**Background**

Steel fabricators, foundries and mould shops move heavy work between bays on rails. Many still use winches or trailing cables, which block the floor. We build handling equipment and want a battery powered rail transfer cart in our catalogue, built to order, about 100 a year.

**Goals**

- Carry 12 t on a deck of 3600 x 2000 mm, with the load's centre within 300 mm of the deck's middle both ways. Some loads stand on a single foot, 300 mm square, in the middle.
- Run loaded at 20 to 30 m/min, on gradients up to 1%.
- Stop within 0.5 m after an emergency stop or a loss of power. A dead cart must be towable.
- 48 V supply and a 2 kW drive; 4.3 hours at a battery draw of 2 kW.
- The operator walks alongside, with a wired pendant or a radio. After any stop the cart moves only after a deliberate start.
- Switchgear can be serviced from one end with the load in place. No control stands out beyond the deck.
- The battery needs no topping up.

**Constraints**

- Track: 1435 mm gauge, 24 kg/m rail with a 51 mm head.
- Deck top at most 610 mm above the rail head. Apart from the wheels, nothing hangs lower than 25 mm above it.
- Own mass at most 5.5 t, lifted by crane.
- Works halls and open yards: dust, rain, rough track. Charged in place, with ventilation to EN 62485-3.
- Production cost at most 16,000 euros.
- Our cutting tables take plate up to 2000 x 1500 mm, and our shaft lathes 600 mm between centres.
- We have a general fabrication and machine shop with painting. Regional suppliers offer founding, forging, gear cutting, heat treatment, moulding, sheet work, electronics and standard components.

# The design

**What the wheels and the motor must do**

I allow 4.6 t for the cart, so 16.6 t rolls. With the load 300 mm off centre both ways, the worst wheel carries 117.7 kN x 0.607 x 0.70 + 11.3 kN = 61 kN. That holds while all four wheels bear. If rough track unloads one, its neighbour can carry the whole end: 117.7 kN x 0.607 + 22.6 kN = 94 kN.

I take rolling resistance as 0.8% of the weight, or 1.3 kN. A 1% gradient adds 1.6 kN. On a 300 mm tread that is 2.9 kN x 0.15 m = 440 N·m at the axle. Starting at 0.12 m/s² adds 2.0 kN, which makes about 740 N·m for a few seconds.

**Wheels inside the beams**

Two long box beams stand over the rails, with the wheels between their webs. Wheels overhung from a single beam would be simpler to weld. But with the same 92.5 mm from wheel to bearing, the axle's bending moment would double. Between two bearings it is 61 kN / 2 x 92.5 mm = 2.8 kN·m. That gives about 118 MPa on the 62.5 mm left under the wheel's keyway, or 181 MPa at 94 kN. The axle turns under this load, so its fatigue at the keyway must be worked out before release, with the frame's twist on rough track. If it fails, the wheel's seat must be thicker.

Each front wheel has a short axle of its own. A through axle would cross the space of the control box. Even with the deck at 610 mm, a 70 mm axle leaves 235 mm under the deck's rib, and box and cradle need 235 mm, up to the stops of the lid's hinges. That leaves no clearance.

The bearing housings reach 120 mm below the axle, so a 300 mm wheel leaves 30 mm over the rail. A 250 mm wheel would leave 5 mm.

**Beams deep enough to swallow a wheel**

Each beam has 20 mm webs, a 25 mm bottom flange 270 mm wide and a 25 x 160 mm top flange, all S355. The worst moment, about 63 kN·m with the cart's own weight, over a section modulus of 2.7 million mm³, where vent slots pierce the webs, gives 23 MPa. Wheel room and stiffness set the depth, not strength.

Webs, bottom flanges and deck are butt welded from lengths that fit the cutting tables. The joints in web and flange are staggered, at 840 and 950 mm from the middle. Cross beams, deck ribs and gussets are S235 plate.

**A battery under a deck that must carry a foot**

The battery fills the middle of the cart, so the load's single foot lands on its hatch. A plain 12 mm plate would fail there. I weld nine ribs of 25 x 40 mm under it, 110 mm apart. Three ribs with their strips of plate take 117.7 kN / 4 x (562 - 150) mm = 12.1 kN·m, at 263 MPa in S355. The ribs straddle the fuses on the battery's plus pole.

The hatch rests on the stringers' 10 mm lips. Alone, a lip would see 59 kN x 24 mm over 330 mm of length, or 257 MPa, above the 235 MPa of S235. So four upright plates of 10 mm, 90 mm apart, are welded between each stringer's flanges. From plate to plate the lip takes 59 kN / 330 mm x (90 mm)² / 10 = 145 N·m, at 193 MPa, even if the stringer's back gave no help. The plates pass the turning moment on to the deck and to the bracket behind the stringer.

The battery is 24 gel lead-acid cells of 240 Ah. They need no topping up. Daily use should take only 80% of their capacity, so 4.3 hours ask for 2 kW x 4.3 h / 48 V / 0.8 = 224 Ah. Cells of 180 Ah would last 3.5 h. Lithium would save weight that means little beside 12 t, and the cost limit decides against it. Twenty holes of 50 mm in the stringers, and as many in the side channels, vent the bay to both sides right under the deck: 393 cm², where I estimate that EN 62485-3 asks about 93 cm².

**One reducer that rides on the axle**

At 1500 rpm, 20 to 30 m/min asks for a ratio between 71 and 47. Three spur stages, 18:86, 17:73 and 19:55, give 59.4:1 and 23.8 m/min. At 94% efficiency the 12.7 N·m motor gives 12.7 x 59.4 x 0.94 = 709 N·m, and twice that at peak. A worm stage at 65% would give 490 N·m, only 50 above the need, and would make a dead cart hard to tow.

The output shaft is a length of the drive axle. A torque arm with rubber pads takes the reaction 404 mm from the axle: 1420 N·m / 0.404 m = 3.5 kN at peak. A second length reaches the other wheel, because one piece would not fit the lathe.

A gear coupling at each driven wheel accepts 1 degree and 3 mm of end float, so the welded seats need no line boring. If one wheel takes the whole peak torque, the 44.5 mm left under the coupling's keyway sees 82 MPa in shear.

A 20 N·m spring-applied brake on the motor's rear shaft gives 20 x 59.4 / 0.15 = 7.9 kN at the rail. Down a 1% slope the full cart then stops in about 0.2 m with the rotor's inertia, plus the brake's delay. Its hand release frees the cart for towing, and a switch on it keeps the drive off.

Behind each end plate a 20 mm towing eye hangs over the left rail, within the deck's edge. It takes the fork of a rigid bar on a 25 mm pin. Starting the full cart up the slope pulls 2.9 + 2.0 = 4.9 kN there, 90 mm below the middle of the eye's weld. Two seams 90 mm long with 4 mm throats see about 48 MPa.

**Castings that serve several places**

The corner housing is symmetric about its diagonal, so one ductile iron pattern serves all eight places, 800 a year. Both halves of the reducer case also come from one pattern. Housings and case halves have 1.5 degrees of draft and about 3 mm of stock where they are machined.

The housings bolt into bent seats with two M20 bolts at right angles. Slotted shims set all four wheels to bear on the rails.

At 100 carts a year, frame parts are cut or bent plate and sawn bar, with no press tools of their own. Gears and pinion shafts are 16MnCr5, hobbed and case-hardened, with the fits ground. Motor, brake, bearings, gear couplings, slides and switchgear are bought.

**A control box that comes out under load**

Switches on the deck would take load space, and a fixed box under it could not be opened. So the box runs on two telescopic slides with 500 mm of travel. Its panel stands 52 mm behind the deck's edge, and the longest knob stays 6 mm behind that edge.

Nine cables follow the drawer. Their slack loops in a steel tray behind it. Glands in the tray's walls grip eight of them, which run on to conduits, sockets and beacon. The ninth is the aerial's lead; the aerial hangs under the tray, outside the steel box.

The stops of panel, pendant and radio lie in series in two channels on a safety relay. The start circuit passes break contacts of the contactor and of three force-guided relays, so a welded contact or a direction still held prevents a start.

**Putting it together and getting back in**

The beams are welded first, then joined by the cross members, end plates and deck, and the frame is painted. Wheels with their housings, and the whole drive unit, roll in under the raised frame. The control box slides in from the front. The battery goes in last, from above, with 5 mm a side between the stringers. That leaves no room for hooks at the tray's sides, so it hangs from a strap across each end.

With the couplings' sleeves slid back, the reducer comes down and the wheels stay in place. Four M24 threads over the long beams take hoist rings; plugs close them in use.

**Check against the brief**

- 12 t, centre within 300 mm: met in the long beams, 23 MPa against 345 MPa; open in the wheel axles until their fatigue is worked out. A 15 t proof load is still to be done.
- Single foot of 300 mm: met by calculation, with 263 MPa in the hatch's ribs, which yield at 345 MPa, and 193 MPa in the stringers' lips, which yield at 235 MPa. Until a load test shows that they hold, such loads need a longer spreader. Heavy feet elsewhere belong over the long beams.
- Deck 3600 x 2000 mm: met. Its top is 550 mm above the rail, where 610 mm is allowed: met.
- Clearance over the rail: met, 30 mm against 25 mm.
- Speed: met, 23.8 m/min at rated motor speed. 1% gradient: met, 709 N·m against 440.
- Stopping in 0.5 m: to be tested, also on wet rail and empty, when the driven wheels may slide.
- Towing: met by calculation. The hand release frees the wheels, and each end plate has a towing eye, at the front clear of the control box's open lid. The bar must be rigid, because on a rope the released cart could run away down a 1% slope: 1.6 kN against 1.3 kN.
- 48 V and 2 kW: met. 4.3 hours: met by calculation for new, warm cells, 48 V x 240 Ah x 0.8 / 2 kW = 4.6 h; to be tested. Worn or cold, at 80% of their capacity, they give only 3.7 h. That stays open: the cart needs larger cells, or a charge within the shift that the buyer would have to agree to.
- Pendant or radio: met for the radio, which comes with its transmitter. A socket takes the pendant, which is still to be chosen. Deliberate restart: provided in the circuit, to be tested. The relays' pin grid must be checked against the supplier's drawing before boards are ordered.
- Service from the end: met for the control box, but the two fuses on the battery's plus pole lie under the hatch. They protect the cables from the pole on, so they belong there: may the load come off to change one? No projecting control: met.
- No topping up: met. Ventilation: met on the estimate, to be confirmed with the charger. Charging in place: a socket at the end is provided; the charger is still to be chosen.
- Track: met, with 5 mm of play a side.
- Own mass: 4.6 t allowed against 5.5 t; to be weighed. Crane lifting: threads provided, to be load-tested.
- Dust, rain and rough track: to be tested, rough track only after the axles' fatigue sum.
- Plate and lathe limits: met. The largest plate is 2000 x 1240 mm against 2000 x 1500 mm, the longest shaft 462 mm against 600 mm.
- Cost: not costed; suppliers' prices and shop hours must be added up against the 16,000 euros before release. Lead-acid cells, shared patterns and cut plate serve it.

One hazard and one trade-off remain. There is no obstacle sensor, so the operator must watch the track. Each end needs a pressure-sensitive bumper in both stop channels, with more give than the tested stopping distance; both must clear the towing bar, and the front one also the control box and both sockets. There is no encoder, so the controller judges speed from the motor's voltage and current.

The model that follows does not have the bumpers yet, and they hold up its release.

design.py (build123d, millimetres) builds the pieces and their assembly, and ends with product, the parts list, where each made piece names the folder of its shop programs. Its other words: bodies: what moves as one, the first standing still; joins: how the copies of a body hold; joints: a tree, each at 0 in the pose drawn; stops: copies that meet at the end of a range; couples: gears, screws, belts and cables; rolls: how it runs on the floor; cables: drawn only; order: each copy with the way it comes from, and how far; show: about six seconds of the product at work; along: threaded on before the wire is fixed; carries: the load of its use; yearly: how many are made in a year; spec: the ratings, loads, sizes and flows of such a product; drives: what moves each axis; tools: tool points with their payload; tolerances: datums, sizes and fits that matter, by piece. Part 1 of 4:

FILE: design.py
"""Battery rail transfer cart: 12 t on a 3600 x 2000 deck, 1435 gauge, 48 V."""

import math

from build123d import *


sides = (-1, 1)

# Track and running gear. The cart stands on its flanges; the control box is at the front, -y.
gauge, side_play = 1435, 5  # between the heads of 24 kg/m rail
tread_d, flange_d = 300, 340
axle_y, axle_z = 1400, flange_d / 2
beam_x = 750  # middle of each long beam, and of its wheels

# Deck
deck_length, deck_width, deck_top, deck_t = 3600, 2000, 570, 12
overhang = 12
under = deck_top - deck_t
side_x = deck_width / 2 - overhang
seam_y = 560  # the deck is three lengths of plate, to suit the cutting table
bay_x, hatch_gap = 305, 3  # battery hatch
hatch_screws = [(s * 280, y) for s in sides for y in (-400, 0, 400)]
hatch_rib, hatch_rib_pitch = (510, 40, 25), 110  # the hatch alone bears the rated load on a foot of 300 x 300
hatch_rib_ys = [k * hatch_rib_pitch for k in range(-4, 5)]  # the fuses on the plus pole stand between two ribs
hatch_eye_d, hatch_eye_y = 12, hatch_rib_ys[-2]  # M12 for short eye bolts; in use a plug is tightened on the rib below
lifting_d, lifting_hole, lifting_y = 24, 28, 1190  # M24 for swivel hoist rings, over the long beams
lifting_plug_l = 35  # in use a plug is tightened on the diaphragm below

# Battery vents, from the bay to both sides right under the deck: 390 cm2, where EN 62485-3 asks 93 for these cells
vent_d, vent_z, vent_y, vent_pitch, vent_count = 50, 505, seam_y / 2, 90, 5
vent_ys = [s * vent_y + (k - (vent_count - 1) / 2) * vent_pitch for s in sides for k in range(vent_count)]

# Frame plates
end_t, web_t, flange_t, shelf_t, snipe = 15, 20, 25, 8, 15
end_y = deck_length / 2 - overhang - end_t  # inner face of the end plates
channel = (120, 55, 10)  # depth, flange, wall
channel_z = under - channel[0]
step_x, lobe_out, lobe_in, lobe_z, arch_x, arch_z = 973, 882, 605, 250, 462, 390
window_in, window_out, window_z, window_h, window_lean = 335, 512, 417, 58, 6
end_hole_d, end_hole_pitch, end_hole_z = 12, 500, 515
tow_hole, tow_t, tow_in, tow_z, tow_weld = 26, 20, 45, 205, 90  # towing eyes, over the left rail: each hangs below its end plate, within the deck's edge

# Long beams, each a box of two webs with the wheels between them
box_half, beam_half, belly_z = 100, 135, 100
web_u, inside_w = box_half - web_t / 2, 2 * (box_half - web_t)
floor_z = belly_z + flange_t
web_splice, flange_splice = 840, 950  # staggered butt welds, to suit the cutting table
root_face = 2  # at each butt weld one plate is bevelled at 45 degrees down to this
edge_break = 0.5  # on the cut edges that a hand can meet; those that are welded stay square
diaphragm_ys = (-lifting_y, -seam_y, 0, seam_y, lifting_y)
housing_gap, shim_t = 80, 2  # the shims are chosen at assembly, until all four wheels bear and the axles are square
seat_gap, seat_t, seat_r, seat_in, leg_z = housing_gap + shim_t, 12, 25, 66, 50
seat_top, leg_back = axle_z + seat_gap + seat_t, seat_gap + seat_t
nose = end_y - axle_y
seat_taper = (50, 8)  # the seat's outer corner follows the end plate
nut_window, fork_depth = (100, 70), 100
lead_hole_d, lead_hole_e, lead_hole_z = 30, 305, 350  # for the beacon's cable
gusset_ys, short_gusset_ys = (-1150, -seam_y, 0, seam_y, 1150), (-1600, -1390, 1390, 1600)

# Cross beams and the grid under the deck
cross_ys, cross_flange_w = (-1000, -seam_y, seam_y, 880), 150
cross_half = beam_x - box_half
cross_opening, cross_opening_z = (300, 160), 280
stringer_x, notch_play, deck_rib_z = 315, 0.5, 380
stringer_plate_ys = (-135, -45, 45, 135)  # under the single foot, clear of the vents and of the hatch's screws
rib_lead_x, rib_pilot_x, rib_lead_z = 590, 520, 425
conduit_d, conduit_wall, conduit_z, conduit_hole, bush_lip = 42.4, 2.6, 340, 44, 4
short_conduit_x, long_conduit_x, conduit_out = 450, 560, 6
conduit_hole_z = conduit_z + (conduit_hole - conduit_d) / 2  # the pipes lie at the bottom of their holes
power_d, power_pitch, signal_d = 9, 16, 7  # cables
bearer, bearer_x = (120, 80, 10), 272  # angle: flat leg, upright leg, wall

# Cradle of the control box
cradle_y = 25 - end_y  # set back, so that the deck meets an obstacle before any knob
post, post_wall, cradle_t, cradle_z, cradle_half, cradle_lip = 40, 4, 6, 136, 323, 10
post_foot_t, post_foot_play = 10, 0.4
rail_h, rail_t, rail_hole = 60, 5, 7
slide_shim_h, slide_shim_t = 40, 1  # chosen at assembly, to suit the welded cradle
slide_length, slide_t, slide_h, slide_z, slide_stroke = 500, 19, 53, 190, 250
post_spots = [(s * (stringer_x - post / 2), y) for s in sides for y in (post / 2, slide_length - post / 2)]
rail_screw_ys, drawer_screw_ys = (70, 250, 430), (40, 225, 410)

# Cable tray: it carries the drawer's slack, from the cradle's floor to the first cross beam
trough_half, trough_t, trough_top, trough_gap = stringer_x - post, 3, 330, 2
trough_z, trough_y = cradle_z + cradle_t - trough_t, cross_ys[0] - web_t / 2
trough_l = trough_y - (cradle_y + slide_length + cradle_lip + trough_gap)
trough_gland_z, trough_pitch = 300, 38
loop_y, loop_r, loop_pitch, lane_x = trough_y - 92, 33, 11, trough_half - 89  # the innermost loop of slack, and where its cable comes down
trough_glands = {name: (side, trough_y - 50 - k * trough_pitch) for name, side, k in (  # wall, and place along it
    ("plus", -1, 0), ("minus", -1, 1), ("motor 2", -1, 2), ("motor 1", -1, 3), ("pendant", -1, 4), ("brake", 1, 0), ("beacon", 1, 2), ("charger", 1, 4))}
aerial_x, aerial_y, aerial_stud, coax_d = trough_half - 30, trough_y - 180, 8, 5  # the aerial hangs under the tray, clear of the steel round the box

# Beacon and sockets
beacon_x, beacon_y, beacon_z, beacon_d, beacon_h, beacon_base, beacon_pcd = 755, -1705, 295, 90, 147, 35, 104
beacon_shelf, socket_shelf = 135, (120, 150)
socket_x, socket_y, socket_z, socket_pitch = 445, -1700, 416, 50

# Wheel, along its axle from the middle of the beam outward
wheel_back, wheel_front, hub_back, hub_front = -60, 40, -52, 60
flange_face = gauge / 2 - side_play - beam_x
hub_r, rim_r, wheel_web, dish_draft, dish_fillet = 55, 122, (-26, 6), 6, 10
tread_line = [(tread_d / 2 - 3, wheel_front), (tread_d / 2, wheel_front - 3), (tread_d / 2, flange_face, 5),
              (flange_d / 2, flange_face - 4, 6), (flange_d / 2, wheel_back, 6)]

# Fits: what a shaft is larger than its nominal size
bearing_fit, hub_fit, wheel_fit, slip_fit = 0.012, 0.05, 0.06, -0.06
key_fit, seal_fit, rubber_fit, plastic_fit = 0.03, 0.2, 1, 0.08  # how tight a key (P9), a lip seal, a bush and a lens sit
relief_w, relief_depth, lead_in = 2, 0.3, 1

# Bearings and lip seals (DIN 3760): bore, outside, width. Inner rings are pressed on; outer rings slide in H7 bores
wheel_bearing, output_bearing = (55, 100, 25), (55, 100, 21)  # 22211, 6211
third_bearing, second_bearing, input_bearing = (35, 72, 17), (25, 52, 15), (20, 47, 14)  # 6207, 6205, 6204
wheel_seal, axle_seal, input_seal = (65, 85, 10), (55, 72, 8), (20, 35, 7)
input_washer, second_washer = (20, 28, 2), (25, 35, 2)  # DIN 988 support washers, between a pinion and its bearing
clip_groove, clip_t, clip_d = (52, 2.15), 2, 64  # DIN 471, 55 x 2

# Keys to DIN 6885: width, height, length, depth in the shaft, depth in the hub
wheel_key, coupling_key = (20, 12, 90, 7.5, 4.9), (14, 9, 50, 5.5, 3.8)
output_key, third_key = (18, 11, 45, 7, 4.4), (12, 8, 28, 5, 3.3)
second_key, motor_key = (8, 7, 18, 4, 3.3), (6, 6, 28, 3.5, 2.8)

# Corner housing and its caps; their insides
housing_u, housing_w, housing_r, housing_lip = 65, 55, 73, 4
foot_length, foot_t, foot_bolt, foot_hole, foot_face, housing_corner = 120, 24, 97, 22, 76, 30
bearing_at = housing_lip + wheel_seal[2] + 1
bearing_u = housing_u + bearing_at
clip_u = bearing_u + wheel_bearing[2]
draft, stock = 1.5, 3  # of the castings
cap_d, cap_t, cap_boss, cap_pcd, cap_room, gasket_t = 146, 10, (96, 3), 124, 86, 0.5
bearing_float, locating_bore = 1, 88  # each way; two rings take it up in the outer housing of each wheel
cap_spigot = housing_u + housing_w + gasket_t - clip_u - bearing_float
nipple_z, nipple_depth = bearing_at + wheel_bearing[2] / 2, 10

# Couplings. The reducer's shaft floats between a gear coupling at each driven wheel; it is two lengths, to suit the lathe
axle_end, coupling_x = 50, 470
coupling_d, coupling_t, coupling_hub, coupling_l, coupling_pcd, coupling_pilot = 152, 16, 80, 60, 126, (96, 3)
flex_hub, flex_teeth, flex_barrel, flex_float = 70, (84, 27, 41), (98, 52), 3  # teeth: diameter, from, to
end_gap = 4  # of each shaft behind the joint face
coupling_key_z = (coupling_l + end_gap) / 2

# Reducer, in its own frame: X from the axle toward the motor shaft, Y up, Z toward the motor
reducer_x = coupling_x / 2
stage_1, stage_2, stage_3 = (1.5, 18, 86), (2, 17, 73), (3, 19, 55)  # module, pinion, gear
backlash, pressure_angle = 0.1, 20
third_x = stage_3[0] * (stage_3[1] + stage_3[2]) / 2
second_x = third_x + stage_2[0] * (stage_2[1] + stage_2[2]) / 2
input_x = second_x + stage_1[0] * (stage_1[1] + stage_1[2]) / 2
ratio = math.prod(gear / pinion for _, pinion, gear in (stage_1, stage_2, stage_3))
span = 67  # from the joint face to each bearing
pinion_3, pinion_2, pinion_1 = (-27, 27), (second_washer[2] - span, -30), (36, span - input_washer[2])
gear_3, gear_2, gear_1 = (-25, 25), (-62, -27), (38, 62)
gear_2_hub = (56, 5)
seat_3, seat_2, seat_1 = 60, 40, 30
spacer_3, spacer_2, spacer_1 = 68, 46, 35
case_r, nose_r, case_wall, case_floor, case_depth, case_rim, case_rim_t = 100, 75, 10, 8, 66, 20, 12
case_bosses = [(0, 64, 101), (third_x, 48, 92), (second_x, 37, 90), (input_x, 50, 94)]  # X, radius, height
pad_z, case_rib = case_bosses[3][2], (50, 88)  # the rib joins the bosses: width, height
seal_z = span + output_bearing[2] + 4
arm_l, arm_r, arm_t, spot_d, spot_z = 125, (48, 24), 12, 16, 10
hanger_x = input_x + arm_l
oil_level = 17  # below the shafts: the middle of the lowest ball of the smallest bearing
plug_spots, plug_r, plug_z = [(66, 62), (66, -62), (162, oil_level)], 15, pad_z  # drain, filler, sight glass
plug_ring = (16, 20, 1.5)
lantern_l, lantern_r, lantern_wall, lantern_floor, lantern_pcd, lantern_t = 90, 56, 9, 12, 66, 16
lantern_spigot = pad_z - span - input_bearing[2]
sleeve_d, sleeve_z, sleeve_l, sleeve_play = 36, 108, 72, 0.03
set_screw_zs, set_screw_l, weep_d = (125, 156), 8, 10
hanger_z, hanger_plate, eye_w, pad, pad_washer = 330, (120, 150), 17, (60, 20), (56, 5)
pad_free = 22  # the nuts squeeze each pad by 2

# Motor and brake
motor_flange, motor_flange_t, motor_pcd, motor_spigot, motor_shaft = 200, 12, 165, (130, 3.5), (19, 40)  # IEC 60072: flange FF165 (B5), shaft 19 x 40
motor_d, motor_l, motor_nm, motor_rpm, gear_efficiency = 165, 310, 12.7, 1500, 0.94
terminal_z, terminal_y, terminal_face, terminal_pitch = 220, 105, 65, 28
brake_d, brake_l, brake_plate, brake_pcd, brake_seat = 150, 38, 8, 124, 31
cover_from, cover_l, cover_t, cover_r, cover_screw_z, cover_play = 20, 66, 1, 8, 28, 0.2
release_z, release_rise, release_reach, release_swing = 10, 20, 330, 8  # hand release: its lever rises over the axle toward the rear end
brake_key_z, brake_hub_l, sleeve_key_z = 42, 32, -22
brake_clip_z, brake_groove, brake_clip = brake_key_z + brake_hub_l / 2, (18, 1.3), (26, 1.2)  # DIN 471, 19 x 1.2

# Battery: maintenance-free gel cells, DIN 4 PzV 240, six across and four along
cell, cell_gap, pole_h = (83, 198, 340), 1, 14
link_pitch = cell[0] + cell_gap
pole_y = (cell[1] + cell_gap - link_pitch) / 2
cell_xs, cell_ys = [(i - 2.5) * link_pitch for i in range(6)], [(j - 1.5) * (cell[1] + cell_gap) for j in range(4)]
tray_t, tray_half, tray_length, tray_h, tray_wall_y = 3, 255, 900, 345, 398  # about 1 of play to each cell
tray_z = floor_z + bearer[2]
tray_bolts = [(sx * 232, sy * 428) for sx in sides for sy in sides]
tray_hook_d, tray_hook_z, tray_drain_d = 20, 315, 16
tray_strap, tray_hook_x = (40, 6), 150  # height, thickness
tray_drains = [(0, s * (cell[1] + cell_gap)) for s in sides]
pole_z = tray_z + tray_t + cell[2] + pole_h

# Control box, in its own frame: from the middle of its lower front edge
box_z, box_w, box_d, sheet, box_return = 157, 500, 450, 2, 16
lid_top, lid_h, lid_play = 200, 21, 1
foam_w, foam_t, foam_gap, foam_in = 6, 5, 3.5, 6  # the lid's seal
box_h = lid_top - sheet - foam_gap
panel_z, panel_pitch, panel_hole, meter_hole, legend_t = 117, 70, 22.5, 52.5, 1.5
meter_x, buzzer_x, lamp_x, selector_x, stop_x, isolator_x = ((i - 2.5) * panel_pitch for i in range(6))
handle_z, handle_w, handle_h, handle_rod, handle_r = 61, 104, 32, 8, 12
key_x, key_drop, cord_d = 38, 4, 1.5
gland_z, gland_hole = 80, 16.5
gland_xs = {"motor 1": -180, "motor 2": -140, "minus": -100, "plus": -45, "pendant": 60, "brake": 100, "charger": 140, "beacon": 178, "aerial": 216}
hinge_x, hinge_pitch, hinge_reach, hinge_r, lid_swing = 150, 24, 30, 5, 85
hinge_screw_xs = [s * hinge_x + t * hinge_pitch / 2 for s in sides for t in sides]
lock_y, lock_hole, cam_ramp = 36, 19.5, (14, 3)  # ramp: run, rise
pull_w, pull_h, pull_t = 50, 22, 2  # finger pull under the lock's head
stop_stroke, isolator_stroke, switch_swing = 4, 10, 90

# Mounting plate and what stands on it: middle, and screws from there
mount, mount_y, mount_z, mount_t = (440, 320), 265, 12, 6
mount_top = mount_z + mount_t
mount_screws = [(sx * 208, mount_y + sy * 148) for sx in sides for sy in sides]
controller_at, controller_screws = (-140, 290), [(sx * 57, sy * 67) for sx in sides for sy in sides]
fuse_at, fuse_screws = (-45, 300), [(0, -62), (0, 62)]
control_fuse_at, control_fuse_screws = (5, 335), [(0, -29), (0, 29)]
contactor_at, contactor_screws = (-35, 150), [(-42, 0), (42, 0)]
converter_at, converter_screws = (-150, 165), [(-56, 0), (56, 0)]
receiver_at, receiver_screws = (125, 205), [(-66, 0), (66, 0)]
safety_at, safety_screws = (110, 262), [(-57, 0), (57, 0)]
resistor_at, resistor_screws = (-35, 116), [(-33, 0), (33, 0)]
gear_screws = [(at[0] + x, at[1] + y) for at, spots in ((controller_at, controller_screws), (fuse_at, fuse_screws), (contactor_at, contactor_screws),
               (converter_at, converter_screws), (receiver_at, receiver_screws), (control_fuse_at, control_fuse_screws), (safety_at, safety_screws),
               (resistor_at, resistor_screws)) for x, y in spots]
foot_h = 4
board_at, board, board_lift = (115, 335), (160, 100, 1.6), 8
board_screws = [(x, s * y) for x, y in ((-75, 45), (0, 28), (75, 45)) for s in sides]
plug_pitch = {"XH": 2.5, "VH": 3.96}  # JST headers; only those of buzzer and beacon are alike, and they have one pin-out
board_plugs = {  # middle, number of pins, series
    "supply": (-62, -42, 2, "VH"), "contactor": (-46, -42, 4, "XH"), "controller": (-22, -42, 8, "XH"), "safety": (12, -42, 11, "XH"), "radio": (50, -42, 13, "XH"),
    "buzzer": (-57, -27, 2, "XH"), "lamp": (-46, -27, 3, "XH"), "selector": (-22, -27, 12, "XH"), "stop": (16, -27, 6, "XH"),
    **{name: (gland_xs[name] - board_at[0], 42, *kind) for name, *kind in (("pendant", 10, "XH"), ("brake", 4, "VH"), ("charger", 5, "XH"), ("beacon", 2, "XH"))}}
relay_body, relay_pitch = (40, 13, 24), 42  # Omron G7SA-2A2B: two make and two break contacts, all force-guided to EN 61810-3, type A
relay_rows, relay_hole = 10.16, 1.4  # the G7SA's two rows of five pins
relay_pin_steps = (1.83, 13.97, 5.08, 11.43, 5.08)  # from the coil's end of the body, then from pin to pin


# ---- Sketches and figures that several pieces share

def outline(points, plane=Plane.XY):
    """A polygon; a third number rounds that corner."""
    with BuildSketch(plane) as sketch:
        Polygon(*[p[:2] for p in points], align=None)
        for x, y, radius in (p for p in points if len(p) == 3):
            fillet(sketch.vertices().sort_by_distance((x, y, 0))[0], radius)
    return sketch.sketch


def section(points):
    """Half of a round piece, as (radius, z) corners."""
    return outline(points, Plane.XZ)


def mirrored(half):
    return half + [(-p[0], *p[1:]) for p in reversed(half)]


def circle_of(count, pcd, start=45):
    turns = [math.radians(start + 360 * k / count) for k in range(count)]
    return [(pcd / 2 * math.cos(a), pcd / 2 * math.sin(a)) for a in turns]


def sector(inner, outer, start, end, plane=Plane.XY):
    with BuildSketch(plane) as sketch:
        with BuildLine():
            a, b = CenterArc((0, 0), inner, start, end - start), CenterArc((0, 0), outer, start, end - start)
            Line(a @ 0, b @ 0)
            Line(a @ 1, b @ 1)
        make_face()
    return sketch.sketch


def block(x, y, z):
    """In a builder: adds the box that spans these three ranges."""
    with Locations((x[0], y[0], z[0])):
        Box(x[1] - x[0], y[1] - y[0], z[1] - z[0], align=Align.MIN)


def disc(d, z0, z1, mode=Mode.ADD):
    """In a builder: a cylinder on the Z axis from z0 to z1."""
    with Locations((0, 0, (z0 + z1) / 2)):
        Cylinder(d / 2, z1 - z0, mode=mode)


def blind_thread(d, pitch, depth):
    """In a builder, at its locations: a tapped hole, drilled three pitches deeper."""
    Hole(d / 2, depth)
    Hole(round(d - pitch + 0.01, 1) / 2, depth + 3 * pitch)


def shaft_line(start, steps):
    """Outline of a stepped shaft. Steps are (diameter, where it ends, fit); a fit has a relief at its shoulder."""
    line = []
    for k, (d, end, fit) in enumerate(steps):
        r, z0 = (d + (fit or 0)) / 2, steps[k - 1][1] if k else start
        for z, way, other in ((z0, 1, steps[k - 1][0] if k else 0), (end, -1, steps[k + 1][0] if k + 1 < len(steps) else 0)):
            edge = min(lead_in, (d - other) / 4)
            if other < d:
                corner = [(r - edge, z), (r, z + way * edge)]
            elif fit is not None:
                corner = [(d / 2 - relief_depth, z), (d / 2 - relief_depth, z + way * relief_w), (r, z + way * relief_w)]
            else:
                corner = [(r, z)]
            line += corner[::way]
    return [(0, start), *line, (0, steps[-1][1])]


def ring_line(bore, outside, z0, z1, edge=lead_in):
    a, b = bore / 2, outside / 2
    return [(a + edge, z0), (b - edge, z0), (b, z0 + edge), (b, z1 - edge), (b - edge, z1), (a + edge, z1), (a, z1 - edge), (a, z0 + edge)]


def key_plane(d, key, z):
    return Plane((d / 2 - key[3], 0, z), (0, 0, 1), (1, 0, 0))


def key_seat(d, key, z):
    """In a builder: the seat of a key in a shaft, toward +X."""
    with BuildSketch(key_plane(d, key, z)) as seat:
        SlotOverall(key[2], key[0] - key_fit)
    extrude(seat.sketch, key[1], mode=Mode.SUBTRACT)


def keyway(d, key):
    """In a builder: the keyway through a hub, toward +X."""
    Box(d / 2 + key[4], key[0], 400, align=(Align.MIN, Align.CENTER, Align.CENTER), mode=Mode.SUBTRACT)


def tip_d(module, teeth):
    return module * (teeth + 2)


def tooth_gaps(module, teeth, z):
    """The gaps of an involute spur gear that has a tooth on +X."""
    pitch, angle = module * teeth / 2, math.radians(pressure_angle)
    base, root, top = pitch * math.cos(angle), pitch - 1.25 * module, pitch + 1.2 * module
    involute = lambda a: math.tan(a) - a
    half = lambda r: (math.pi * module + 2 * backlash) / (4 * pitch) - involute(angle) + involute(math.acos(min(base / r, 1)))
    point = lambda r, side: (r * math.cos(half(r)), side * r * math.sin(half(r)))
    low = max(base, root)
    with BuildSketch() as gap:
        with BuildLine():
            for side in sides:
                Spline([point(low + (top - low) * (k / 5) ** 1.5, side) for k in range(6)])
                if low > root:
                    Line(point(root, side), point(low, side))
            Line(point(root, -1), point(root, 1))
            Line(point(top, -1), point(top, 1))
        make_face()
    with BuildSketch(Plane.XY.offset(z)) as gaps:
        with PolarLocations(0, teeth, 180 / teeth):
            add(gap.sketch)
    return gaps.sketch


def flat(length, width, t):
    """A plain rectangle of plate, about its middle."""
    with BuildPart() as plate:
        with BuildSketch():
            Rectangle(length, width)
        extrude(amount=t / 2, both=True)
    return plate.part


def cut_plate(corners, t, holes=()):
    """A plate about its middle plane; holes are (x, y, diameter)."""
    with BuildPart() as plate:
        extrude(outline(corners), t / 2, both=True)
        for x, y, d in holes:
            with Locations((x, y)):
                Hole(d / 2)
    return plate.part


def butt_plate(plate, axis, ends, faces=(0, -1)):
    """A plate with the bevels of its butt welds: at those ends along the axis, from both faces or from one."""
    with BuildPart() as bevelled:
        add(plate)
        rims = [bevelled.faces().sort_by(axis)[end].edges().group_by(Axis.Z) for end in ends]
        chamfer([edge for rim in rims for face in faces for edge in rim[face]], (plate.bounding_box().size.Z - root_face) / len(faces))
    return bevelled.part


def dressed(plate, welded=lambda middle: False):
    """A plate with the edges of its outline and windows broken on both faces, but for those that are welded."""
    with BuildPart() as piece:
        add(plate)
        faces = piece.faces().filter_by(Plane.XY).sort_by(Axis.Z)
        rims = [wire for face in (faces[0], faces[-1]) for wire in face.wires() if len(wire.edges()) > 1]
        chamfer([edge for rim in rims for edge in rim.edges() if not welded(edge @ 0.5)], edge_break)
    return piece.part


def turned(line):
    with BuildPart() as piece:
        revolve(section(line), Axis.Z)
    return piece.part


# ---- Deck

deck_end_y = (deck_length / 2 + seam_y) / 2
deck_end_half = deck_length / 2 - deck_end_y


def deck_end_blank():
    corners = mirrored([(deck_width / 2, -deck_end_half), (deck_width / 2, deck_end_half, 2)])
    return cut_plate(corners, deck_t, [(s * beam_x, lifting_y - deck_end_y, lifting_hole) for s in sides])


def make_deck_end():
    """Between its two butt welds, the inner edge is the rim of the hatch's opening."""
    y, z = -deck_end_half, deck_t / 2
    with BuildPart() as deck:
        add(dressed(deck_end_blank(), lambda middle: middle.Y < y + 1))
        extrude(outline([(y, z - edge_break), (y + edge_break, z), (y, z)], Plane.YZ), bay_x, both=True, mode=Mode.SUBTRACT)
    return deck.part


def deck_side_blank():
    return flat(deck_width / 2 - bay_x, 2 * seam_y, deck_t)


def make_deck_side():
    """Bevelled from below, as the deck is welded face down."""
    return butt_plate(dressed(deck_side_blank(), lambda middle: abs(middle.X) < 1), Axis.Y, (0, -1), (0,))


def hatch_blank():
    with BuildPart() as hatch:
        with BuildSketch():
            RectangleRounded(2 * (bay_x - hatch_gap), 2 * (seam_y - hatch_gap), 5)
            with Locations(*[(0, s * hatch_eye_y) for s in sides]):
                Circle(hatch_eye_d / 2, mode=Mode.SUBTRACT)
        extrude(amount=deck_t / 2, both=True)
        with Locations(*[(x, y, deck_t / 2) for x, y in hatch_screws]):
            CounterSinkHole(4.5, 9, counter_sink_angle=90)
    return hatch.part


def make_hatch():
    return dressed(hatch_blank())


def make_hatch_rib():
    return flat(*hatch_rib)


# ---- Frame

def end_plate_blank():
    edge = [(side_x, under), (side_x, channel_z), (step_x, channel_z), (lobe_out, lobe_z, 8), (lobe_in, lobe_z, 8), (arch_x, arch_z, 40)]
    window = [(window_in, window_z, 4), (window_out, window_z, 4), (window_out - window_lean / 2, window_z + window_h, 6),
              (window_in + window_lean, window_z + window_h, 6)]
    with BuildPart() as plate:
        extrude(outline(mirrored(edge)), end_t / 2, both=True)
        for s in sides:
            extrude(outline([(s * x, z, r) for x, z, r in window]), end_t, both=True, mode=Mode.SUBTRACT)
        with Locations((0, end_hole_z)), GridLocations(end_hole_pitch, 0, 3, 1):
            Hole(end_hole_d / 2)
    return plate.part


def make_end_plate():
    return dressed(end_plate_blank(), lambda middle: middle.Y > under - 1)


def make_towing_eye():
    """X runs toward the cart's end, Y up. Welded behind the end plate, it takes the fork of a rigid bar below it."""
    low, top, outer, inner = tow_z - 30, lobe_z + tow_weld, 35 - tow_in, -35 - tow_in
    edge = [(0, lobe_z), (0, top), (-30, top), (inner, lobe_z), (inner, low, 20), (outer, low, 20), (outer, lobe_z)]
    return dressed(cut_plate(edge, tow_t, [(-tow_in, tow_z, tow_hole)]), lambda middle: middle.X > -1)


def web_end_blank():
    """X runs from the axle toward the end of the cart; the window takes the nut of the upper housing bolt."""
    back, (w, h) = web_splice - axle_y, nut_window
    corners = [(back, floor_z), (-leg_back, floor_z), (-leg_back, seat_top, seat_r + seat_t), (foot_bolt - w / 2, seat_top),
               (foot_bolt - w / 2, seat_top + h, 12), (foot_bolt + w / 2, seat_top + h, 12), (foot_bolt + w / 2, seat_top),
               (nose, seat_top), (nose, under), (back, under)]
    return cut_plate(corners, web_t, [(lead_hole_e, lead_hole_z, lead_hole_d)])


def make_web_end():
    return butt_plate(web_end_blank(), Axis.X, (0,))


def make_web_middle():
    """The two slots vent the battery."""
    with BuildPart() as web:
        with BuildSketch():
            Rectangle(2 * web_splice, under - floor_z)
            with Locations(*[(s * vent_y, vent_z - (under + floor_z) / 2) for s in sides]):
                SlotCenterToCenter((vent_count - 1) * vent_pitch, vent_d, mode=Mode.SUBTRACT)
        extrude(amount=web_t / 2, both=True)
    return web.part


def make_top_flange():
    """One length of flat bar, tapped for the hoist rings."""
    return cut_plate(mirrored([(inside_w / 2, -end_y), (inside_w / 2, end_y)]), flange_t, [(0, s * lifting_y, lifting_d) for s in sides])


def bottom_flange_blank():
    return flat(2 * beam_half, 2 * flange_splice, flange_t)


def make_bottom_flange():
    return dressed(bottom_flange_blank(), lambda middle: abs(middle.X) < 1)


def flange_fork_blank():
    """The end of the bottom flange, notched for the wheel."""
    reach = axle_y - leg_back - flange_splice
    return cut_plate(mirrored([(beam_half, 0), (beam_half, reach), (seat_in, reach), (seat_in, reach - fork_depth, 20)]), flange_t)


def make_flange_fork():
    return butt_plate(dressed(flange_fork_blank(), lambda middle: abs(middle.X) < beam_half - 1), Axis.Y, (0,))


def make_diaphragm():
    """Its cut corners clear the welds and vent the box."""
    x, top = inside_w / 2, under - flange_t
    return cut_plate(mirrored([(x - snipe, floor_z), (x, floor_z + snipe), (x, top - snipe), (x - snipe, top)]), web_t)


def housing_seat(hand):
    """The bent strip under a web, about the axle: X toward the cart's end, Y up, hand x Z away from the wheel."""
    leg, (run, rise) = leg_z - axle_z, seat_taper
    profile = [(nose, seat_gap), (nose, leg_back), (-leg_back, leg_back, seat_r + seat_t), (-leg_back, leg), (-seat_gap, leg), (-seat_gap, seat_gap, seat_r)]
    bolt_z = hand * (housing_u + housing_w / 2)
    with BuildPart() as seat:
        extrude(outline(profile, Plane.XY.offset(hand * seat_in)), hand * (beam_half - seat_in))
        corner = [(nose - run, hand * beam_half), (nose, hand * beam_half), (nose, hand * (beam_half - rise))]
        extrude(outline(corner, Plane.XZ), -2 * leg_back, mode=Mode.SUBTRACT)
        with Locations(Location((foot_bolt, leg_back, bolt_z), (-90, 0, 0)), Location((-leg_back, -foot_bolt, bolt_z), (0, -90, 0))):
            Hole(foot_hole / 2, seat_t)
        rim = seat.faces().filter_by(Plane.XY).sort_by(Axis.Z)[-1 if hand > 0 else 0]
        chamfer([edge for edge in rim.edges() if (edge @ 0.5).X < nose - run - 1], edge_break)
    return seat.part


def make_right_seat():
    return housing_seat(1)


def make_left_seat():
    return housing_seat(-1)


def gusset_corners(bottom):
    web, tip = beam_x + box_half, side_x - channel[1]
    return [(web, under - snipe), (web, bottom + snipe), (web + snipe, bottom), (beam_x + beam_half, bottom), (step_x, channel_z),
            (tip, channel_z), (tip, under), (web + snipe, under)]


def gusset_blank():
    return cut_plate(gusset_corners(floor_z), web_t)


def make_gusset():
    """Only its slanted edge lies open."""
    return dressed(gusset_blank(), lambda middle: middle.X < beam_x + beam_half or middle.Y > channel_z - 1)


def make_short_gusset():
    return cut_plate(gusset_corners(seat_top), web_t)


def notched_top():
    """Upper edge of a cross member, from right to left, with a notch for each stringer."""
    edge = [(cross_half, under)]
    for right in (stringer_x, channel[1] / 2, channel[1] - stringer_x):
        a, b = right + notch_play, right - channel[1] - notch_play
        edge += [(a, under), (a, channel_z), (b, channel_z), (b, under)]
    return edge + [(-cross_half, under)]


def make_cross_beam():
    foot = mirrored([(-cross_half, floor_z + snipe), (snipe - cross_half, floor_z)])
    with BuildPart() as beam:
        with BuildSketch():
            add(outline(foot + notched_top()))
            with Locations((0, cross_opening_z)):
                SlotOverall(*cross_opening, mode=Mode.SUBTRACT)
            with Locations(*[(s * x, conduit_hole_z) for s in sides for x in (short_conduit_x, long_conduit_x)]):
                Circle(conduit_hole / 2, mode=Mode.SUBTRACT)
        extrude(amount=web_t / 2, both=True)
    return beam.part


def cross_flange_blank():
    return flat(2 * (beam_x - beam_half), cross_flange_w, flange_t)


def make_cross_flange():
    return dressed(cross_flange_blank(), lambda middle: abs(middle.Y) < 1)


def make_deck_rib():
    holes = [(s * x, rib_lead_z, lead_hole_d) for s in sides for x in (socket_x, rib_pilot_x, rib_lead_x)]
    return cut_plate([(-cross_half, deck_rib_z), (cross_half, deck_rib_z)] + notched_top(), web_t, holes)


def make_bay_bracket():
    corners = [(stringer_x, under), (stringer_x, channel_z), (beam_x - beam_half, floor_z), (cross_half - snipe, floor_z),
               (cross_half, floor_z + snipe), (cross_half, under)]
    return cut_plate(corners, web_t, [(long_conduit_x, conduit_hole_z, conduit_hole)])


vent_up = vent_z - channel_z - channel[0] / 2


def channel_bar(length, vents=(), threads=()):
    """Channel along Z, its back on the axis and its flanges toward +Y."""
    depth, flange, wall = channel
    with BuildPart() as bar:
        with BuildSketch():
            Rectangle(depth, flange, align=(Align.CENTER, Align.MIN))
            with Locations((0, wall)):
                Rectangle(depth - 2 * wall, flange, align=(Align.CENTER, Align.MIN), mode=Mode.SUBTRACT)
        extrude(amount=length / 2, both=True)
        for z in vents:
            with Locations(Location((vent_up, 0, z), (90, 0, 0))):
                CounterSinkHole(vent_d / 2, vent_d / 2 + edge_break, wall, 90)
        for y, z in threads:
            with Locations(Location((depth / 2, y, z), (0, 90, 0))):
                Hole(4, wall)
    return bar.part


short_stringer_l = end_y - seam_y + web_t / 2
stringer_threads = [(stringer_x - x, y) for x, y in hatch_screws if x > 0]


def make_side_channel():
    return channel_bar(2 * end_y, vent_ys)


def make_stringer():
    return channel_bar(2 * end_y, vent_ys, stringer_threads)


def make_stringer_plate():
    """Between a stringer's flanges, to carry the lip under the hatch. Its cut corners clear the channel's roots."""
    _, flange, wall = channel
    tip, root, low, top = stringer_x - flange, stringer_x - wall, channel_z + wall, under - wall
    edge = [(tip, low), (root - snipe, low), (root, low + snipe), (root, top - snipe), (root - snipe, top), (tip, top)]
    return dressed(cut_plate(edge, wall), lambda middle: middle.X > tip + 1)


def make_short_stringer():
    return channel_bar(short_stringer_l)


bearer_l = 2 * seam_y - web_t
bearer_threads = [(bearer_x - x, y) for x, y in tray_bolts if x > 0]


def make_bearer():
    base, leg, wall = bearer
    with BuildPart() as bar:
        extrude(outline([(0, 0), (base, 0), (base, wall), (wall, wall), (wall, leg), (0, leg)]), bearer_l / 2, both=True)
        with Locations(*[Location((x, wall, z), (-90, 0, 0)) for x, z in bearer_threads]):
            Hole(5, wall)
    return bar.part


def conduit_l(last):
    return cross_ys[last] - cross_ys[0] + web_t + 2 * conduit_out


def conduit(length):
    with BuildPart() as tube:
        with BuildSketch():
            Circle(conduit_d / 2)
            Circle(conduit_d / 2 - conduit_wall, mode=Mode.SUBTRACT)
        extrude(amount=length)
    return tube.part


def make_short_conduit():
    return conduit(conduit_l(1))


def make_long_conduit():
    return conduit(conduit_l(3))


def conduit_plug(holes):
    """Rubber, pushed into the end of a pipe; holes are (height above the axis, diameter)."""
    spigot, lip = (conduit_d + rubber_fit) / 2 - conduit_wall, conduit_d / 2
    with BuildPart() as plug:
        revolve(section([(0, -15), (0, bush_lip), (lip, bush_lip, 2), (lip, 0), (spigot, 0), (spigot, -13), (spigot - 1.5, -15)]), Axis.Z)
        for x, d in holes:
            with Locations((x, 0)):
                Hole(d / 2)
    return plug.part


def make_conduit_bush():
    return conduit_plug([(0, 32)])


def make_power_grip():
    return conduit_plug([(s * power_pitch / 2, power_d) for s in sides])


def make_signal_grip():
    return conduit_plug([(0, signal_d)])


post_l = channel_z - cradle_z - cradle_t


def make_cradle_post():
    with BuildPart() as tube:
        with BuildSketch():
            RectangleRounded(post, post, 2 * post_wall)
            RectangleRounded(post - 2 * post_wall, post - 2 * post_wall, post_wall, mode=Mode.SUBTRACT)
        extrude(amount=post_l)
    return tube.part


def make_post_foot():
    """Welded into the lower end of a post, for the floor's bolt."""
    side = post - 2 * post_wall - post_foot_play
    with BuildPart() as plug:
        with BuildSketch():
            RectangleRounded(side, side, post_wall)
        extrude(amount=post_foot_t)
        Hole(4)
    return plug.part


def cradle_floor_blank():
    corners = mirrored([(cradle_half, -cradle_lip, 3), (cradle_half, slide_length + cradle_lip, 3)])
    return cut_plate(corners, cradle_t, [(x, y, 9) for x, y in post_spots])


def make_cradle_floor():
    return dressed(cradle_floor_blank())


def make_cable_tray():
    """A U about the middle of its underside, its back edge on y = 0. A gland in its wall grips each cable that trails; its floor carries the aerial."""
    inner, height = trough_half - trough_t, trough_top - trough_z
    profile = mirrored([(trough_half, 0, 2 * trough_t), (trough_half, height), (inner, height), (inner, trough_t, trough_t)])
    with BuildPart() as tray:
        extrude(outline(profile, Plane.XZ), trough_l, dir=(0, -1, 0))
        with Locations(*[Location((side * trough_half, y - trough_y, trough_gland_z - trough_z), (0, 90 * side, 0)) for side, y in trough_glands.values()]):
            Hole(gland_hole / 2, trough_t)
        with Locations((aerial_x, aerial_y - trough_y, trough_t)):
            Hole(gland_hole / 2, trough_t)
    return tray.part


def make_cradle_rail():
    corners = [(0, -rail_h / 2), (slide_length, -rail_h / 2), (slide_length, rail_h / 2), (0, rail_h / 2)]
    return cut_plate(corners, rail_t, [(y, 0, rail_hole) for y in rail_screw_ys])


def make_slide_shim():
    """Its slots open downward, so that it lifts out with the screws only slackened."""
    with BuildPart() as shim:
        with BuildSketch():
            Rectangle(slide_length, slide_shim_h, align=(Align.MIN, Align.CENTER))
            with Locations(*[(y, -slide_shim_h / 2) for y in rail_screw_ys]):
                SlotCenterToCenter(slide_shim_h, rail_hole, rotation=90, mode=Mode.SUBTRACT)
        extrude(amount=slide_shim_t / 2, both=True)
    return shim.part


beacon_spot = (beacon_x - beam_x, beacon_y + end_y)
beacon_screws = [(beacon_spot[0] + x, beacon_spot[1] + y) for x, y in circle_of(3, beacon_pcd, 90)]


def make_beacon_shelf():
    corners = mirrored([(inside_w / 2 - snipe, 0), (inside_w / 2, snipe), (inside_w / 2, beacon_shelf)])
    return cut_plate(corners, shelf_t, [(*beacon_spot, 20), *[(x, y, 4) for x, y in beacon_screws]])


def make_socket_shelf():
    corners = mirrored([(socket_shelf[0] / 2, 0), (socket_shelf[0] / 2, socket_shelf[1], 10)])
    return cut_plate(corners, shelf_t, [(s * socket_pitch / 2, socket_y + end_y, 6.6) for s in sides])


hanger_reach = axle_y - hanger_x - cross_ys[3] - web_t / 2


def make_hanger_bracket():
    corners = mirrored([(hanger_plate[0] / 2, 0), (hanger_plate[0] / 2, hanger_plate[1], 30)])
    return cut_plate(corners, web_t, [(0, hanger_reach, 22)])


# ---- Wheels, axles and housings

wheel_seat = 70
axle_outer = [(80, hub_back, None), (wheel_seat, hub_front, wheel_fit), (wheel_seal[0], bearing_u, 0), (wheel_bearing[0], clip_u + 7, bearing_fit)]
axle_inner = [(wheel_bearing[0], -bearing_u, bearing_fit), (wheel_seal[0], hub_back - 10, 0)]
idler_steps = (-clip_u - 7, axle_inner + axle_outer)
drive_steps = (coupling_x + end_gap - beam_x, [(axle_end, coupling_x + coupling_l - beam_x, hub_fit), *axle_inner, *axle_outer])
cross_steps = (end_gap, [(axle_end, coupling_l, hub_fit), (60, coupling_x - coupling_l, None), (axle_end, coupling_x - end_gap, hub_fit)])
wheel_key_z = (hub_back + hub_front) / 2
drive_key_z = coupling_x + coupling_key_z - beam_x
cross_key_zs = (coupling_key_z, coupling_x - coupling_key_z)
clip_grooves = [(clip_u, clip_u + clip_groove[1]), (-clip_u - clip_groove[1], -clip_u)]


def wheel_dishes():
    """Back and front hollow of the wheel, each from the hub to the rim; they stay as cast."""
    return [[(hub_r, hub), (hub_r + dish_draft, web, dish_fillet), (rim_r - dish_draft, web, dish_fillet), (rim_r, rim)]
            for hub, web, rim in ((hub_back, wheel_web[0], wheel_back), (hub_front, wheel_web[1], wheel_front))]


def make_wheel():
    back, front = wheel_dishes()
    bore = wheel_seat / 2
    with BuildPart() as wheel:
        revolve(section([(bore, hub_back + lead_in), (bore, hub_front - lead_in), (bore + lead_in, hub_front), *front, *tread_line,
                         *back[::-1], (bore + lead_in, hub_back)]), Axis.Z)
        keyway(wheel_seat, wheel_key)
    return wheel.part


def wheel_axle(steps, coupled):
    with BuildPart() as axle:
        revolve(section(shaft_line(*steps)), Axis.Z)
        for z0, z1 in clip_grooves:
            revolve(section([(clip_groove[0] / 2, z0), (clip_d / 2, z0), (clip_d / 2, z1), (clip_groove[0] / 2, z1)]), Axis.Z, mode=Mode.SUBTRACT)
        key_seat(wheel_seat, wheel_key, wheel_key_z)
        if coupled:
            key_seat(axle_end, coupling_key, drive_key_z)
    return axle.part


def make_idler_axle():
    return wheel_axle(idler_steps, False)


def make_drive_axle():
    return wheel_axle(drive_steps, True)


def make_cross_shaft():
    with BuildPart() as shaft:
        revolve(section(shaft_line(*cross_steps)), Axis.Z)
        for z in cross_key_zs:
            key_seat(axle_end, coupling_key, z)
    return shaft.part


def housing_core():
    """The cored hole, from its mouth to its lip, as (radius, z)."""
    bore, seal, lip = wheel_bearing[1] / 2 - stock, wheel_seal[1] / 2 - stock, wheel_seal[0] / 2
    return [(bore, housing_w + stock), (bore - 1.5, bearing_at + stock, 2.5), (seal, bearing_at + stock), (seal - 1, housing_lip + stock, 2.5),
            (lip, housing_lip + stock), (lip - 1, 0)]


def housing_casting():
    """The corner housing as cast, cap side up, with stock on its seats, feet, face and bores."""
    seat, foot, top = housing_gap + stock + 1, housing_gap - foot_t - stock, housing_w + stock
    feet = [(foot_length, foot, 4), (foot_length, seat), (housing_corner - seat, seat), (-seat, seat - housing_corner), (-seat, -foot_length),
            (-foot, -foot_length, 4), (-foot, 0), (0, foot)]
    with BuildPart() as casting:
        with BuildSketch(Plane.XY.offset(top)) as plan:
            add(outline(feet))
            Circle(housing_r)
            fillet([v for v in plan.vertices() if abs(math.hypot(v.X, v.Y) - housing_r) < 0.01 and abs(v.Y) > 1], 8)
        extrude(amount=-top, taper=draft)
        revolve(section([(0, top), *housing_core(), (0, 0)]), Axis.Z, mode=Mode.SUBTRACT)
    return casting.part


housing_bores = [(wheel_bearing[1], bearing_at - bearing_float), (wheel_seal[1], housing_lip), (wheel_seal[0] + 5, 0)]  # diameter, floor
nipple_place = Plane((housing_r * math.sqrt(0.5), -housing_r * math.sqrt(0.5), nipple_z), (0, 0, 1), (1, -1, 0)).location
foot_places = [Location((foot_bolt, housing_gap - foot_t, housing_w / 2), (90, 0, 0)), Location((foot_t - housing_gap, -foot_bolt, housing_w / 2), (0, 90, 0))]


def make_corner_housing():
    """Symmetric about its diagonal, so that one piece serves both sides of all four wheels."""
    with BuildPart() as housing:
        add(housing_casting())
        split(bisect_by=Plane.XY.offset(housing_w), keep=Keep.BOTTOM)
        split(bisect_by=Plane((0, housing_gap, 0), z_dir=(0, 1, 0)), keep=Keep.BOTTOM)
        split(bisect_by=Plane((-housing_gap, 0, 0), z_dir=(-1, 0, 0)), keep=Keep.BOTTOM)
        foot = housing_gap - foot_t
        step = [(foot_face, foot), (foot_face, foot - 2 * stock), (foot_length + 1, foot - 2 * stock), (foot_length + 1, foot)]
        for corners in (step, [(-y, -x) for x, y in step]):
            extrude(outline(corners), housing_w, mode=Mode.SUBTRACT)
        for d, floor in housing_bores:
            disc(d, floor, housing_w, Mode.SUBTRACT)
        with Locations((0, 0, housing_w)):
            CounterSinkHole(housing_bores[0][0] / 2, housing_bores[0][0] / 2 + lead_in, 2, 90)
            with Locations(*circle_of(4, cap_pcd, 0)):
                blind_thread(8, 1.25, 18)
        with Locations(*[p * Pos(0, 0, -foot_t / 2) for p in foot_places]):
            Cylinder(foot_hole / 2, foot_t, mode=Mode.SUBTRACT)
        with Locations(nipple_place):
            Hole(3, nipple_depth)
            Hole(2.5, housing_r / 2)
    return housing.part


def make_housing_shim():
    """About its bolt; the slot lets it come out sideways with the bolt only slackened."""
    back, front, half = housing_corner - housing_gap - foot_bolt, foot_length - foot_bolt, housing_w / 2 - 1
    with BuildPart() as shim:
        with BuildSketch():
            add(outline([(back, -half), (front, -half), (front, half), (back, half)]))
            with Locations((0, -half)):
                SlotCenterToCenter(2 * half, foot_hole, rotation=90, mode=Mode.SUBTRACT)
        extrude(amount=shim_t / 2, both=True)
    return shim.part


def make_locating_ring():
    return ring(locating_bore, wheel_bearing[1] - 0.3, bearing_float)


spigot_r = (wheel_bearing[1] + slip_fit) / 2
cap_top = cap_t + cap_boss[1]
cap_inner = [(cap_room / 2, -cap_spigot), (spigot_r - lead_in, -cap_spigot), (spigot_r, lead_in - cap_spigot), (spigot_r, 0), (cap_d / 2, 0)]
cap_outer = [(cap_d / 2, cap_t - 2), (cap_d / 2 - 2, cap_t), (cap_boss[0] / 2 + cap_boss[1], cap_t), (cap_boss[0] / 2, cap_top)]
cap_seal_z = cap_top - 3 - axle_seal[2]
blind_cap_bore = [(0, cap_seal_z), (cap_room / 2, cap_seal_z)]
open_cap_bore = [(axle_seal[0] / 2 + 2, cap_top), (axle_seal[0] / 2 + 2, cap_top - 3), (axle_seal[1] / 2, cap_top - 3),
                 (axle_seal[1] / 2, cap_seal_z - 1), (axle_seal[1] / 2 + lead_in, cap_seal_z - 2), (cap_room / 2, cap_seal_z - 2)]


def cap(bore):
    with BuildPart() as piece:
        revolve(section(cap_inner + cap_outer + bore), Axis.Z)
        with Locations(*circle_of(4, cap_pcd, 0)):
            Hole(4.5)
    return piece.part


def make_blind_cap():
    return cap([(0, cap_top), *blind_cap_bore])


def make_open_cap():
    return cap(open_cap_bore)


def make_cap_gasket():
    with BuildPart() as gasket:
        with BuildSketch():
            Circle(cap_d / 2 - 1)
            Circle(wheel_bearing[1] / 2 + lead_in, mode=Mode.SUBTRACT)
            with Locations(*circle_of(4, cap_pcd, 0)):
                Circle(4.5, mode=Mode.SUBTRACT)
        extrude(amount=gasket_t)
    return gasket.part


def coupling_line(spigot):
    """Half a flange coupling, its joint face on z = 0, with the spigot or with the recess that centres it."""
    bore, rim, hub, (pilot, step) = axle_end / 2, coupling_d / 2, coupling_hub / 2, coupling_pilot
    if spigot:
        r = (pilot + slip_fit) / 2
        face = [(bore, lead_in - step), (bore + lead_in, -step), (r - 0.5, -step), (r, 0.5 - step), (r, 0)]
    else:
        face = [(bore, step + 1), (pilot / 2, step + 1), (pilot / 2, 0.5), (pilot / 2 + 0.5, 0)]
    return face + [(rim - lead_in, 0), (rim, lead_in), (rim, coupling_t - lead_in), (rim - lead_in, coupling_t), (hub, coupling_t, 2),
                   (hub, coupling_l - lead_in), (hub - lead_in, coupling_l), (bore + lead_in, coupling_l), (bore, coupling_l - lead_in)]


def coupling_half(spigot):
    with BuildPart() as half:
        revolve(section(coupling_line(spigot)), Axis.Z)
        keyway(axle_end, coupling_key)
        with Locations(*circle_of(4, coupling_pcd)):
            Hole(6.25)
    return half.part


def make_spigot_flange():
    return coupling_half(True)


def make_recess_flange():
    return coupling_half(False)


def make_coupling_hub():
    bore, hub, (teeth, z0, z1) = axle_end / 2, flex_hub / 2, flex_teeth
    with BuildPart() as crowned:
        revolve(section([(bore, end_gap), (hub, end_gap), (hub, z0), (teeth / 2, z0, 2), (teeth / 2, z1, 2), (hub, z1), (hub, coupling_l),
                         (bore + lead_in, coupling_l), (bore, coupling_l - lead_in)]), Axis.Z)
        keyway(axle_end, coupling_key)
    return crowned.part


def make_coupling_sleeve():
    """Unbolted, it slides back out of its recess, and the reducer comes down with the wheels left in place."""
    (pilot, step), (barrel_d, length), rim = coupling_pilot, flex_barrel, coupling_d / 2
    r, room, lip, lip_z = (pilot + slip_fit) / 2, flex_teeth[0] / 2 + 0.1, flex_hub / 2 + 0.1, flex_teeth[2] + flex_float
    with BuildPart() as sleeve:
        revolve(section([(room, -step), (r - 0.5, -step), (r, 0.5 - step), (r, 0), (rim, 0), (rim, coupling_t), (barrel_d / 2, coupling_t),
                         (barrel_d / 2, length, 4), (lip, length), (lip, lip_z), (room, lip_z)]), Axis.Z)
        with Locations(*circle_of(4, coupling_pcd)):
            Hole(6.25)
    return sleeve.part


# ---- Reducer

output_end = reducer_x - coupling_l
output_steps = (end_gap - reducer_x, [(axle_end, -output_end, hub_fit), (output_bearing[0], gear_3[0] + 1, bearing_fit), (seat_3, gear_3[1], hub_fit),
                                (spacer_3, span, None), (output_bearing[0], output_end, bearing_fit), (axle_end, reducer_x - end_gap, hub_fit)])
third_steps = (-span - third_bearing[2], [(third_bearing[0], gear_2[0] + 1, bearing_fit), (seat_2, pinion_3[0], hub_fit),
               (tip_d(*stage_3[:2]), pinion_3[1], None), (44, span, None), (third_bearing[0], span + third_bearing[2], bearing_fit)])
second_steps = (-span - second_bearing[2], [(second_bearing[0], pinion_2[0], bearing_fit), (tip_d(*stage_2[:2]), pinion_2[1], None),
                (28, pinion_2[1] + 20, None), (37, gear_1[0], None), (seat_1, gear_1[1] - 1, hub_fit), (second_bearing[0], span + second_bearing[2], bearing_fit)])

input_end = pad_z + lantern_l - motor_shaft[1] - 2
input_steps = (-span - input_bearing[2], [(input_bearing[0], -span, bearing_fit), (28, pinion_1[0] - 20, None), (23, pinion_1[0], None),
               (tip_d(*stage_1[:2]), pinion_1[1], None), (input_bearing[0], sleeve_z, bearing_fit), (motor_shaft[0], input_end, 0)])
output_keys = [(seat_3, output_key, 0.5), *[(axle_end, coupling_key, s * (reducer_x - coupling_key_z)) for s in sides]]
third_keys = [(seat_2, third_key, (sum(gear_2) - 1) / 2)]
second_keys = [(seat_1, second_key, (sum(gear_1) + 1) / 2)]
input_keys = [(motor_shaft[0], motor_key, (sleeve_z + input_end + 1) / 2)]


def gear_shaft(steps, keys, stage=None, face=None):
    with BuildPart() as shaft:
        revolve(section(shaft_line(*steps)), Axis.Z)
        if stage:
            extrude(tooth_gaps(*stage[:2], face[0]), face[1] - face[0], mode=Mode.SUBTRACT)
        for seat in keys:
            key_seat(*seat)
    return shaft.part


def make_output_shaft():
    return gear_shaft(output_steps, output_keys)


def make_third_shaft():
    return gear_shaft(third_steps, third_keys, stage_3, pinion_3)


def make_second_shaft():
    return gear_shaft(second_steps, second_keys, stage_2, pinion_2)


def make_input_shaft():
    return gear_shaft(input_steps, input_keys, stage_1, pinion_1)


def gear_line(stage, bore, face, hub=None):
    """The blank of a gear; a hub (diameter, length) takes the upper end of its width."""
    line = ring_line(bore, tip_d(stage[0], stage[2]), *face)
    if hub:
        r, z = line[2][0], face[1] - hub[1]
        line[3:5] = [(r, z - lead_in), (r - lead_in, z), (hub[0] / 2, z), (hub[0] / 2, face[1])]
    return line


def gear(stage, bore, key, face, hub=None):
    with BuildPart() as wheel:
        revolve(section(gear_line(stage, bore, face, hub)), Axis.Z)
        extrude(tooth_gaps(stage[0], stage[2], face[0]), face[1] - face[0], mode=Mode.SUBTRACT)
        keyway(bore, key)
    return wheel.part


def make_output_gear():
    return gear(stage_3, seat_3, output_key, gear_3)


def make_second_gear():
    return gear(stage_2, seat_2, third_key, gear_2, gear_2_hub)


def make_first_gear():
    return gear(stage_1, seat_1, second_key, gear_1)


spacer_play = 0.1
output_spacer_line = ring_line(output_bearing[0] + spacer_play, spacer_3, -span, gear_3[0], 0.5)
third_spacer_line = ring_line(third_bearing[0] + spacer_play, spacer_2, -span, gear_2[0], 0.5)
second_spacer_line = ring_line(second_bearing[0] + spacer_play, spacer_1, gear_1[1], span, 0.5)


def make_output_spacer():
    return turned(output_spacer_line)


def make_third_spacer():
    return turned(third_spacer_line)


def make_second_spacer():
    return turned(second_spacer_line)


input_turn, sleeve_bore = 180 / stage_1[1], motor_shaft[0] + sleeve_play
set_screw_places = [Rot(0, 0, -input_turn) * Location((0, -sleeve_d / 2, z - sleeve_z), (90, 0, 0)) for z in set_screw_zs]


def make_motor_sleeve():
    """Slides onto both shafts; keys drive it, and a set screw on each shaft keeps it there."""
    with BuildPart() as sleeve:
        revolve(section(ring_line(sleeve_bore, sleeve_d, 0, sleeve_l, 0.3)), Axis.Z)
        keyway(sleeve_bore, motor_key)
        with Locations(*set_screw_places):
            Hole(3, sleeve_d / 3)
    return sleeve.part


case_lean = math.degrees(math.asin((case_r - nose_r) / input_x))


def case_point(x, angle, more):
    """A point that lies more outside the case's wall, at that angle from the place x on its middle line."""
    r = case_r - (case_r - nose_r) * x / input_x + more
    return x + r * math.cos(math.radians(angle)), r * math.sin(math.radians(angle))


def case_plan(more, z):
    with BuildSketch(Plane.XY.offset(z)) as plan:
        with BuildLine():
            for x, angle in ((0, 180), (input_x, 0)):
                ThreePointArc(case_point(x, 90 - case_lean, more), case_point(x, angle, more), case_point(x, case_lean - 90, more))
            for s in sides:
                Line(case_point(0, s * (90 - case_lean), more), case_point(input_x, s * (90 - case_lean), more))
        make_face()
    return plan.sketch


case_screws = [case_point(0, 180, case_rim / 2)] + [case_point(x, s * angle, case_rim / 2) for s in sides for x, angle in
               ((0, 122), (45, 90 - case_lean), (155, 90 - case_lean), (265, 90 - case_lean), (input_x, 35))]
case_dowels = [case_point(0, 150, case_rim / 2), case_point(210, case_lean - 90, case_rim / 2)]
case_jacks = [(x, -y) for x, y in case_dowels]  # M8 in the motor half, to press it off the dowels
pad_screws = [(input_x + x, y) for x, y in circle_of(4, lantern_pcd)]
arm_dowels, dowel_l = circle_of(2, lantern_pcd, 0), 24
dowel_d, dowel_play, dowel_position = 8, 0.05, 0.05  # all four are pressed into the blind half; motor half and torque arm slide onto them
case_pockets = [(0, output_bearing), (third_x, third_bearing), (second_x, second_bearing), (input_x, input_bearing)]
end_play = 0.2  # of each shaft, a side


def case_room():
    """What the core leaves hollow: the room of the gears, the bearing pockets and the hole for the axle."""
    with BuildPart() as room:
        extrude(case_plan(-case_wall, -stock), case_depth + stock, taper=draft)
        fillet(room.edges().group_by(Axis.Z)[-1], 3)
        for x, (_, outside, width) in case_pockets:
            r, floor = outside / 2 - stock, case_depth + width - stock
            add(Pos(x, 0) * turned([(0, case_depth), (r, case_depth), (r - 1, floor, 3), (0, floor)]))
        with Locations((0, 0, case_depth)):
            Cone(axle_seal[0] / 2, axle_seal[0] / 2 - 1.5, case_bosses[0][2] - case_depth, align=(Align.CENTER, Align.CENTER, Align.MIN))
    return room.part


def case_casting():
    """Both halves come from this one pattern: joint face down, with stock on it, on the pads and in the bearing pockets."""
    back = case_depth + case_floor
    with BuildPart() as casting:
        extrude(case_plan(0, -stock), back + stock, taper=draft)
        fillet(casting.edges().group_by(Axis.Z)[-1], 10)
        extrude(case_plan(case_rim, -stock), case_rim_t + stock, taper=draft)
        fillet(casting.faces().filter_by(Plane.XY).sort_by(Axis.Z)[1].inner_wires()[0].edges(), 2)
        for x, y, r, height in [(x, 0, r, h + stock * (x == input_x)) for x, r, h in case_bosses] + [(x, y, plug_r, plug_z + stock) for x, y in plug_spots]:
            with Locations((x, y, case_depth)):
                Cone(r + 1, r, height - case_depth, align=(Align.CENTER, Align.CENTER, Align.MIN))
        with BuildSketch(Plane.XY.offset(case_depth)):
            with Locations((input_x / 2, 0)):
                Rectangle(input_x, case_rib[0])
        extrude(amount=case_rib[1] - case_depth, taper=draft)
        roots = casting.faces().filter_by(Plane.XY).filter_by_position(Axis.Z, back - 0.1, back + 0.1)[0].inner_wires()
        fillet([edge for root in roots for edge in root.edges()], 3)
        add(case_room(), mode=Mode.SUBTRACT)
    return casting.part


def case_bores(motor_side):
    """What is bored from the joint face: X, diameter, floor. The lantern closes the input bore of the motor half."""
    bores = [(x, b[1], pad_z + stock if motor_side and x == input_x else span + b[2] + end_play) for x, b in case_pockets]
    reliefs = [(x, b[1] - 10, span + b[2] + 1.5) for x, b in case_pockets[1:3 if motor_side else 4]]
    return bores + reliefs + [(0, output_bearing[1] - 10, span + output_bearing[2] + 1.5), (0, axle_seal[0] + 5, case_bosses[0][2])]
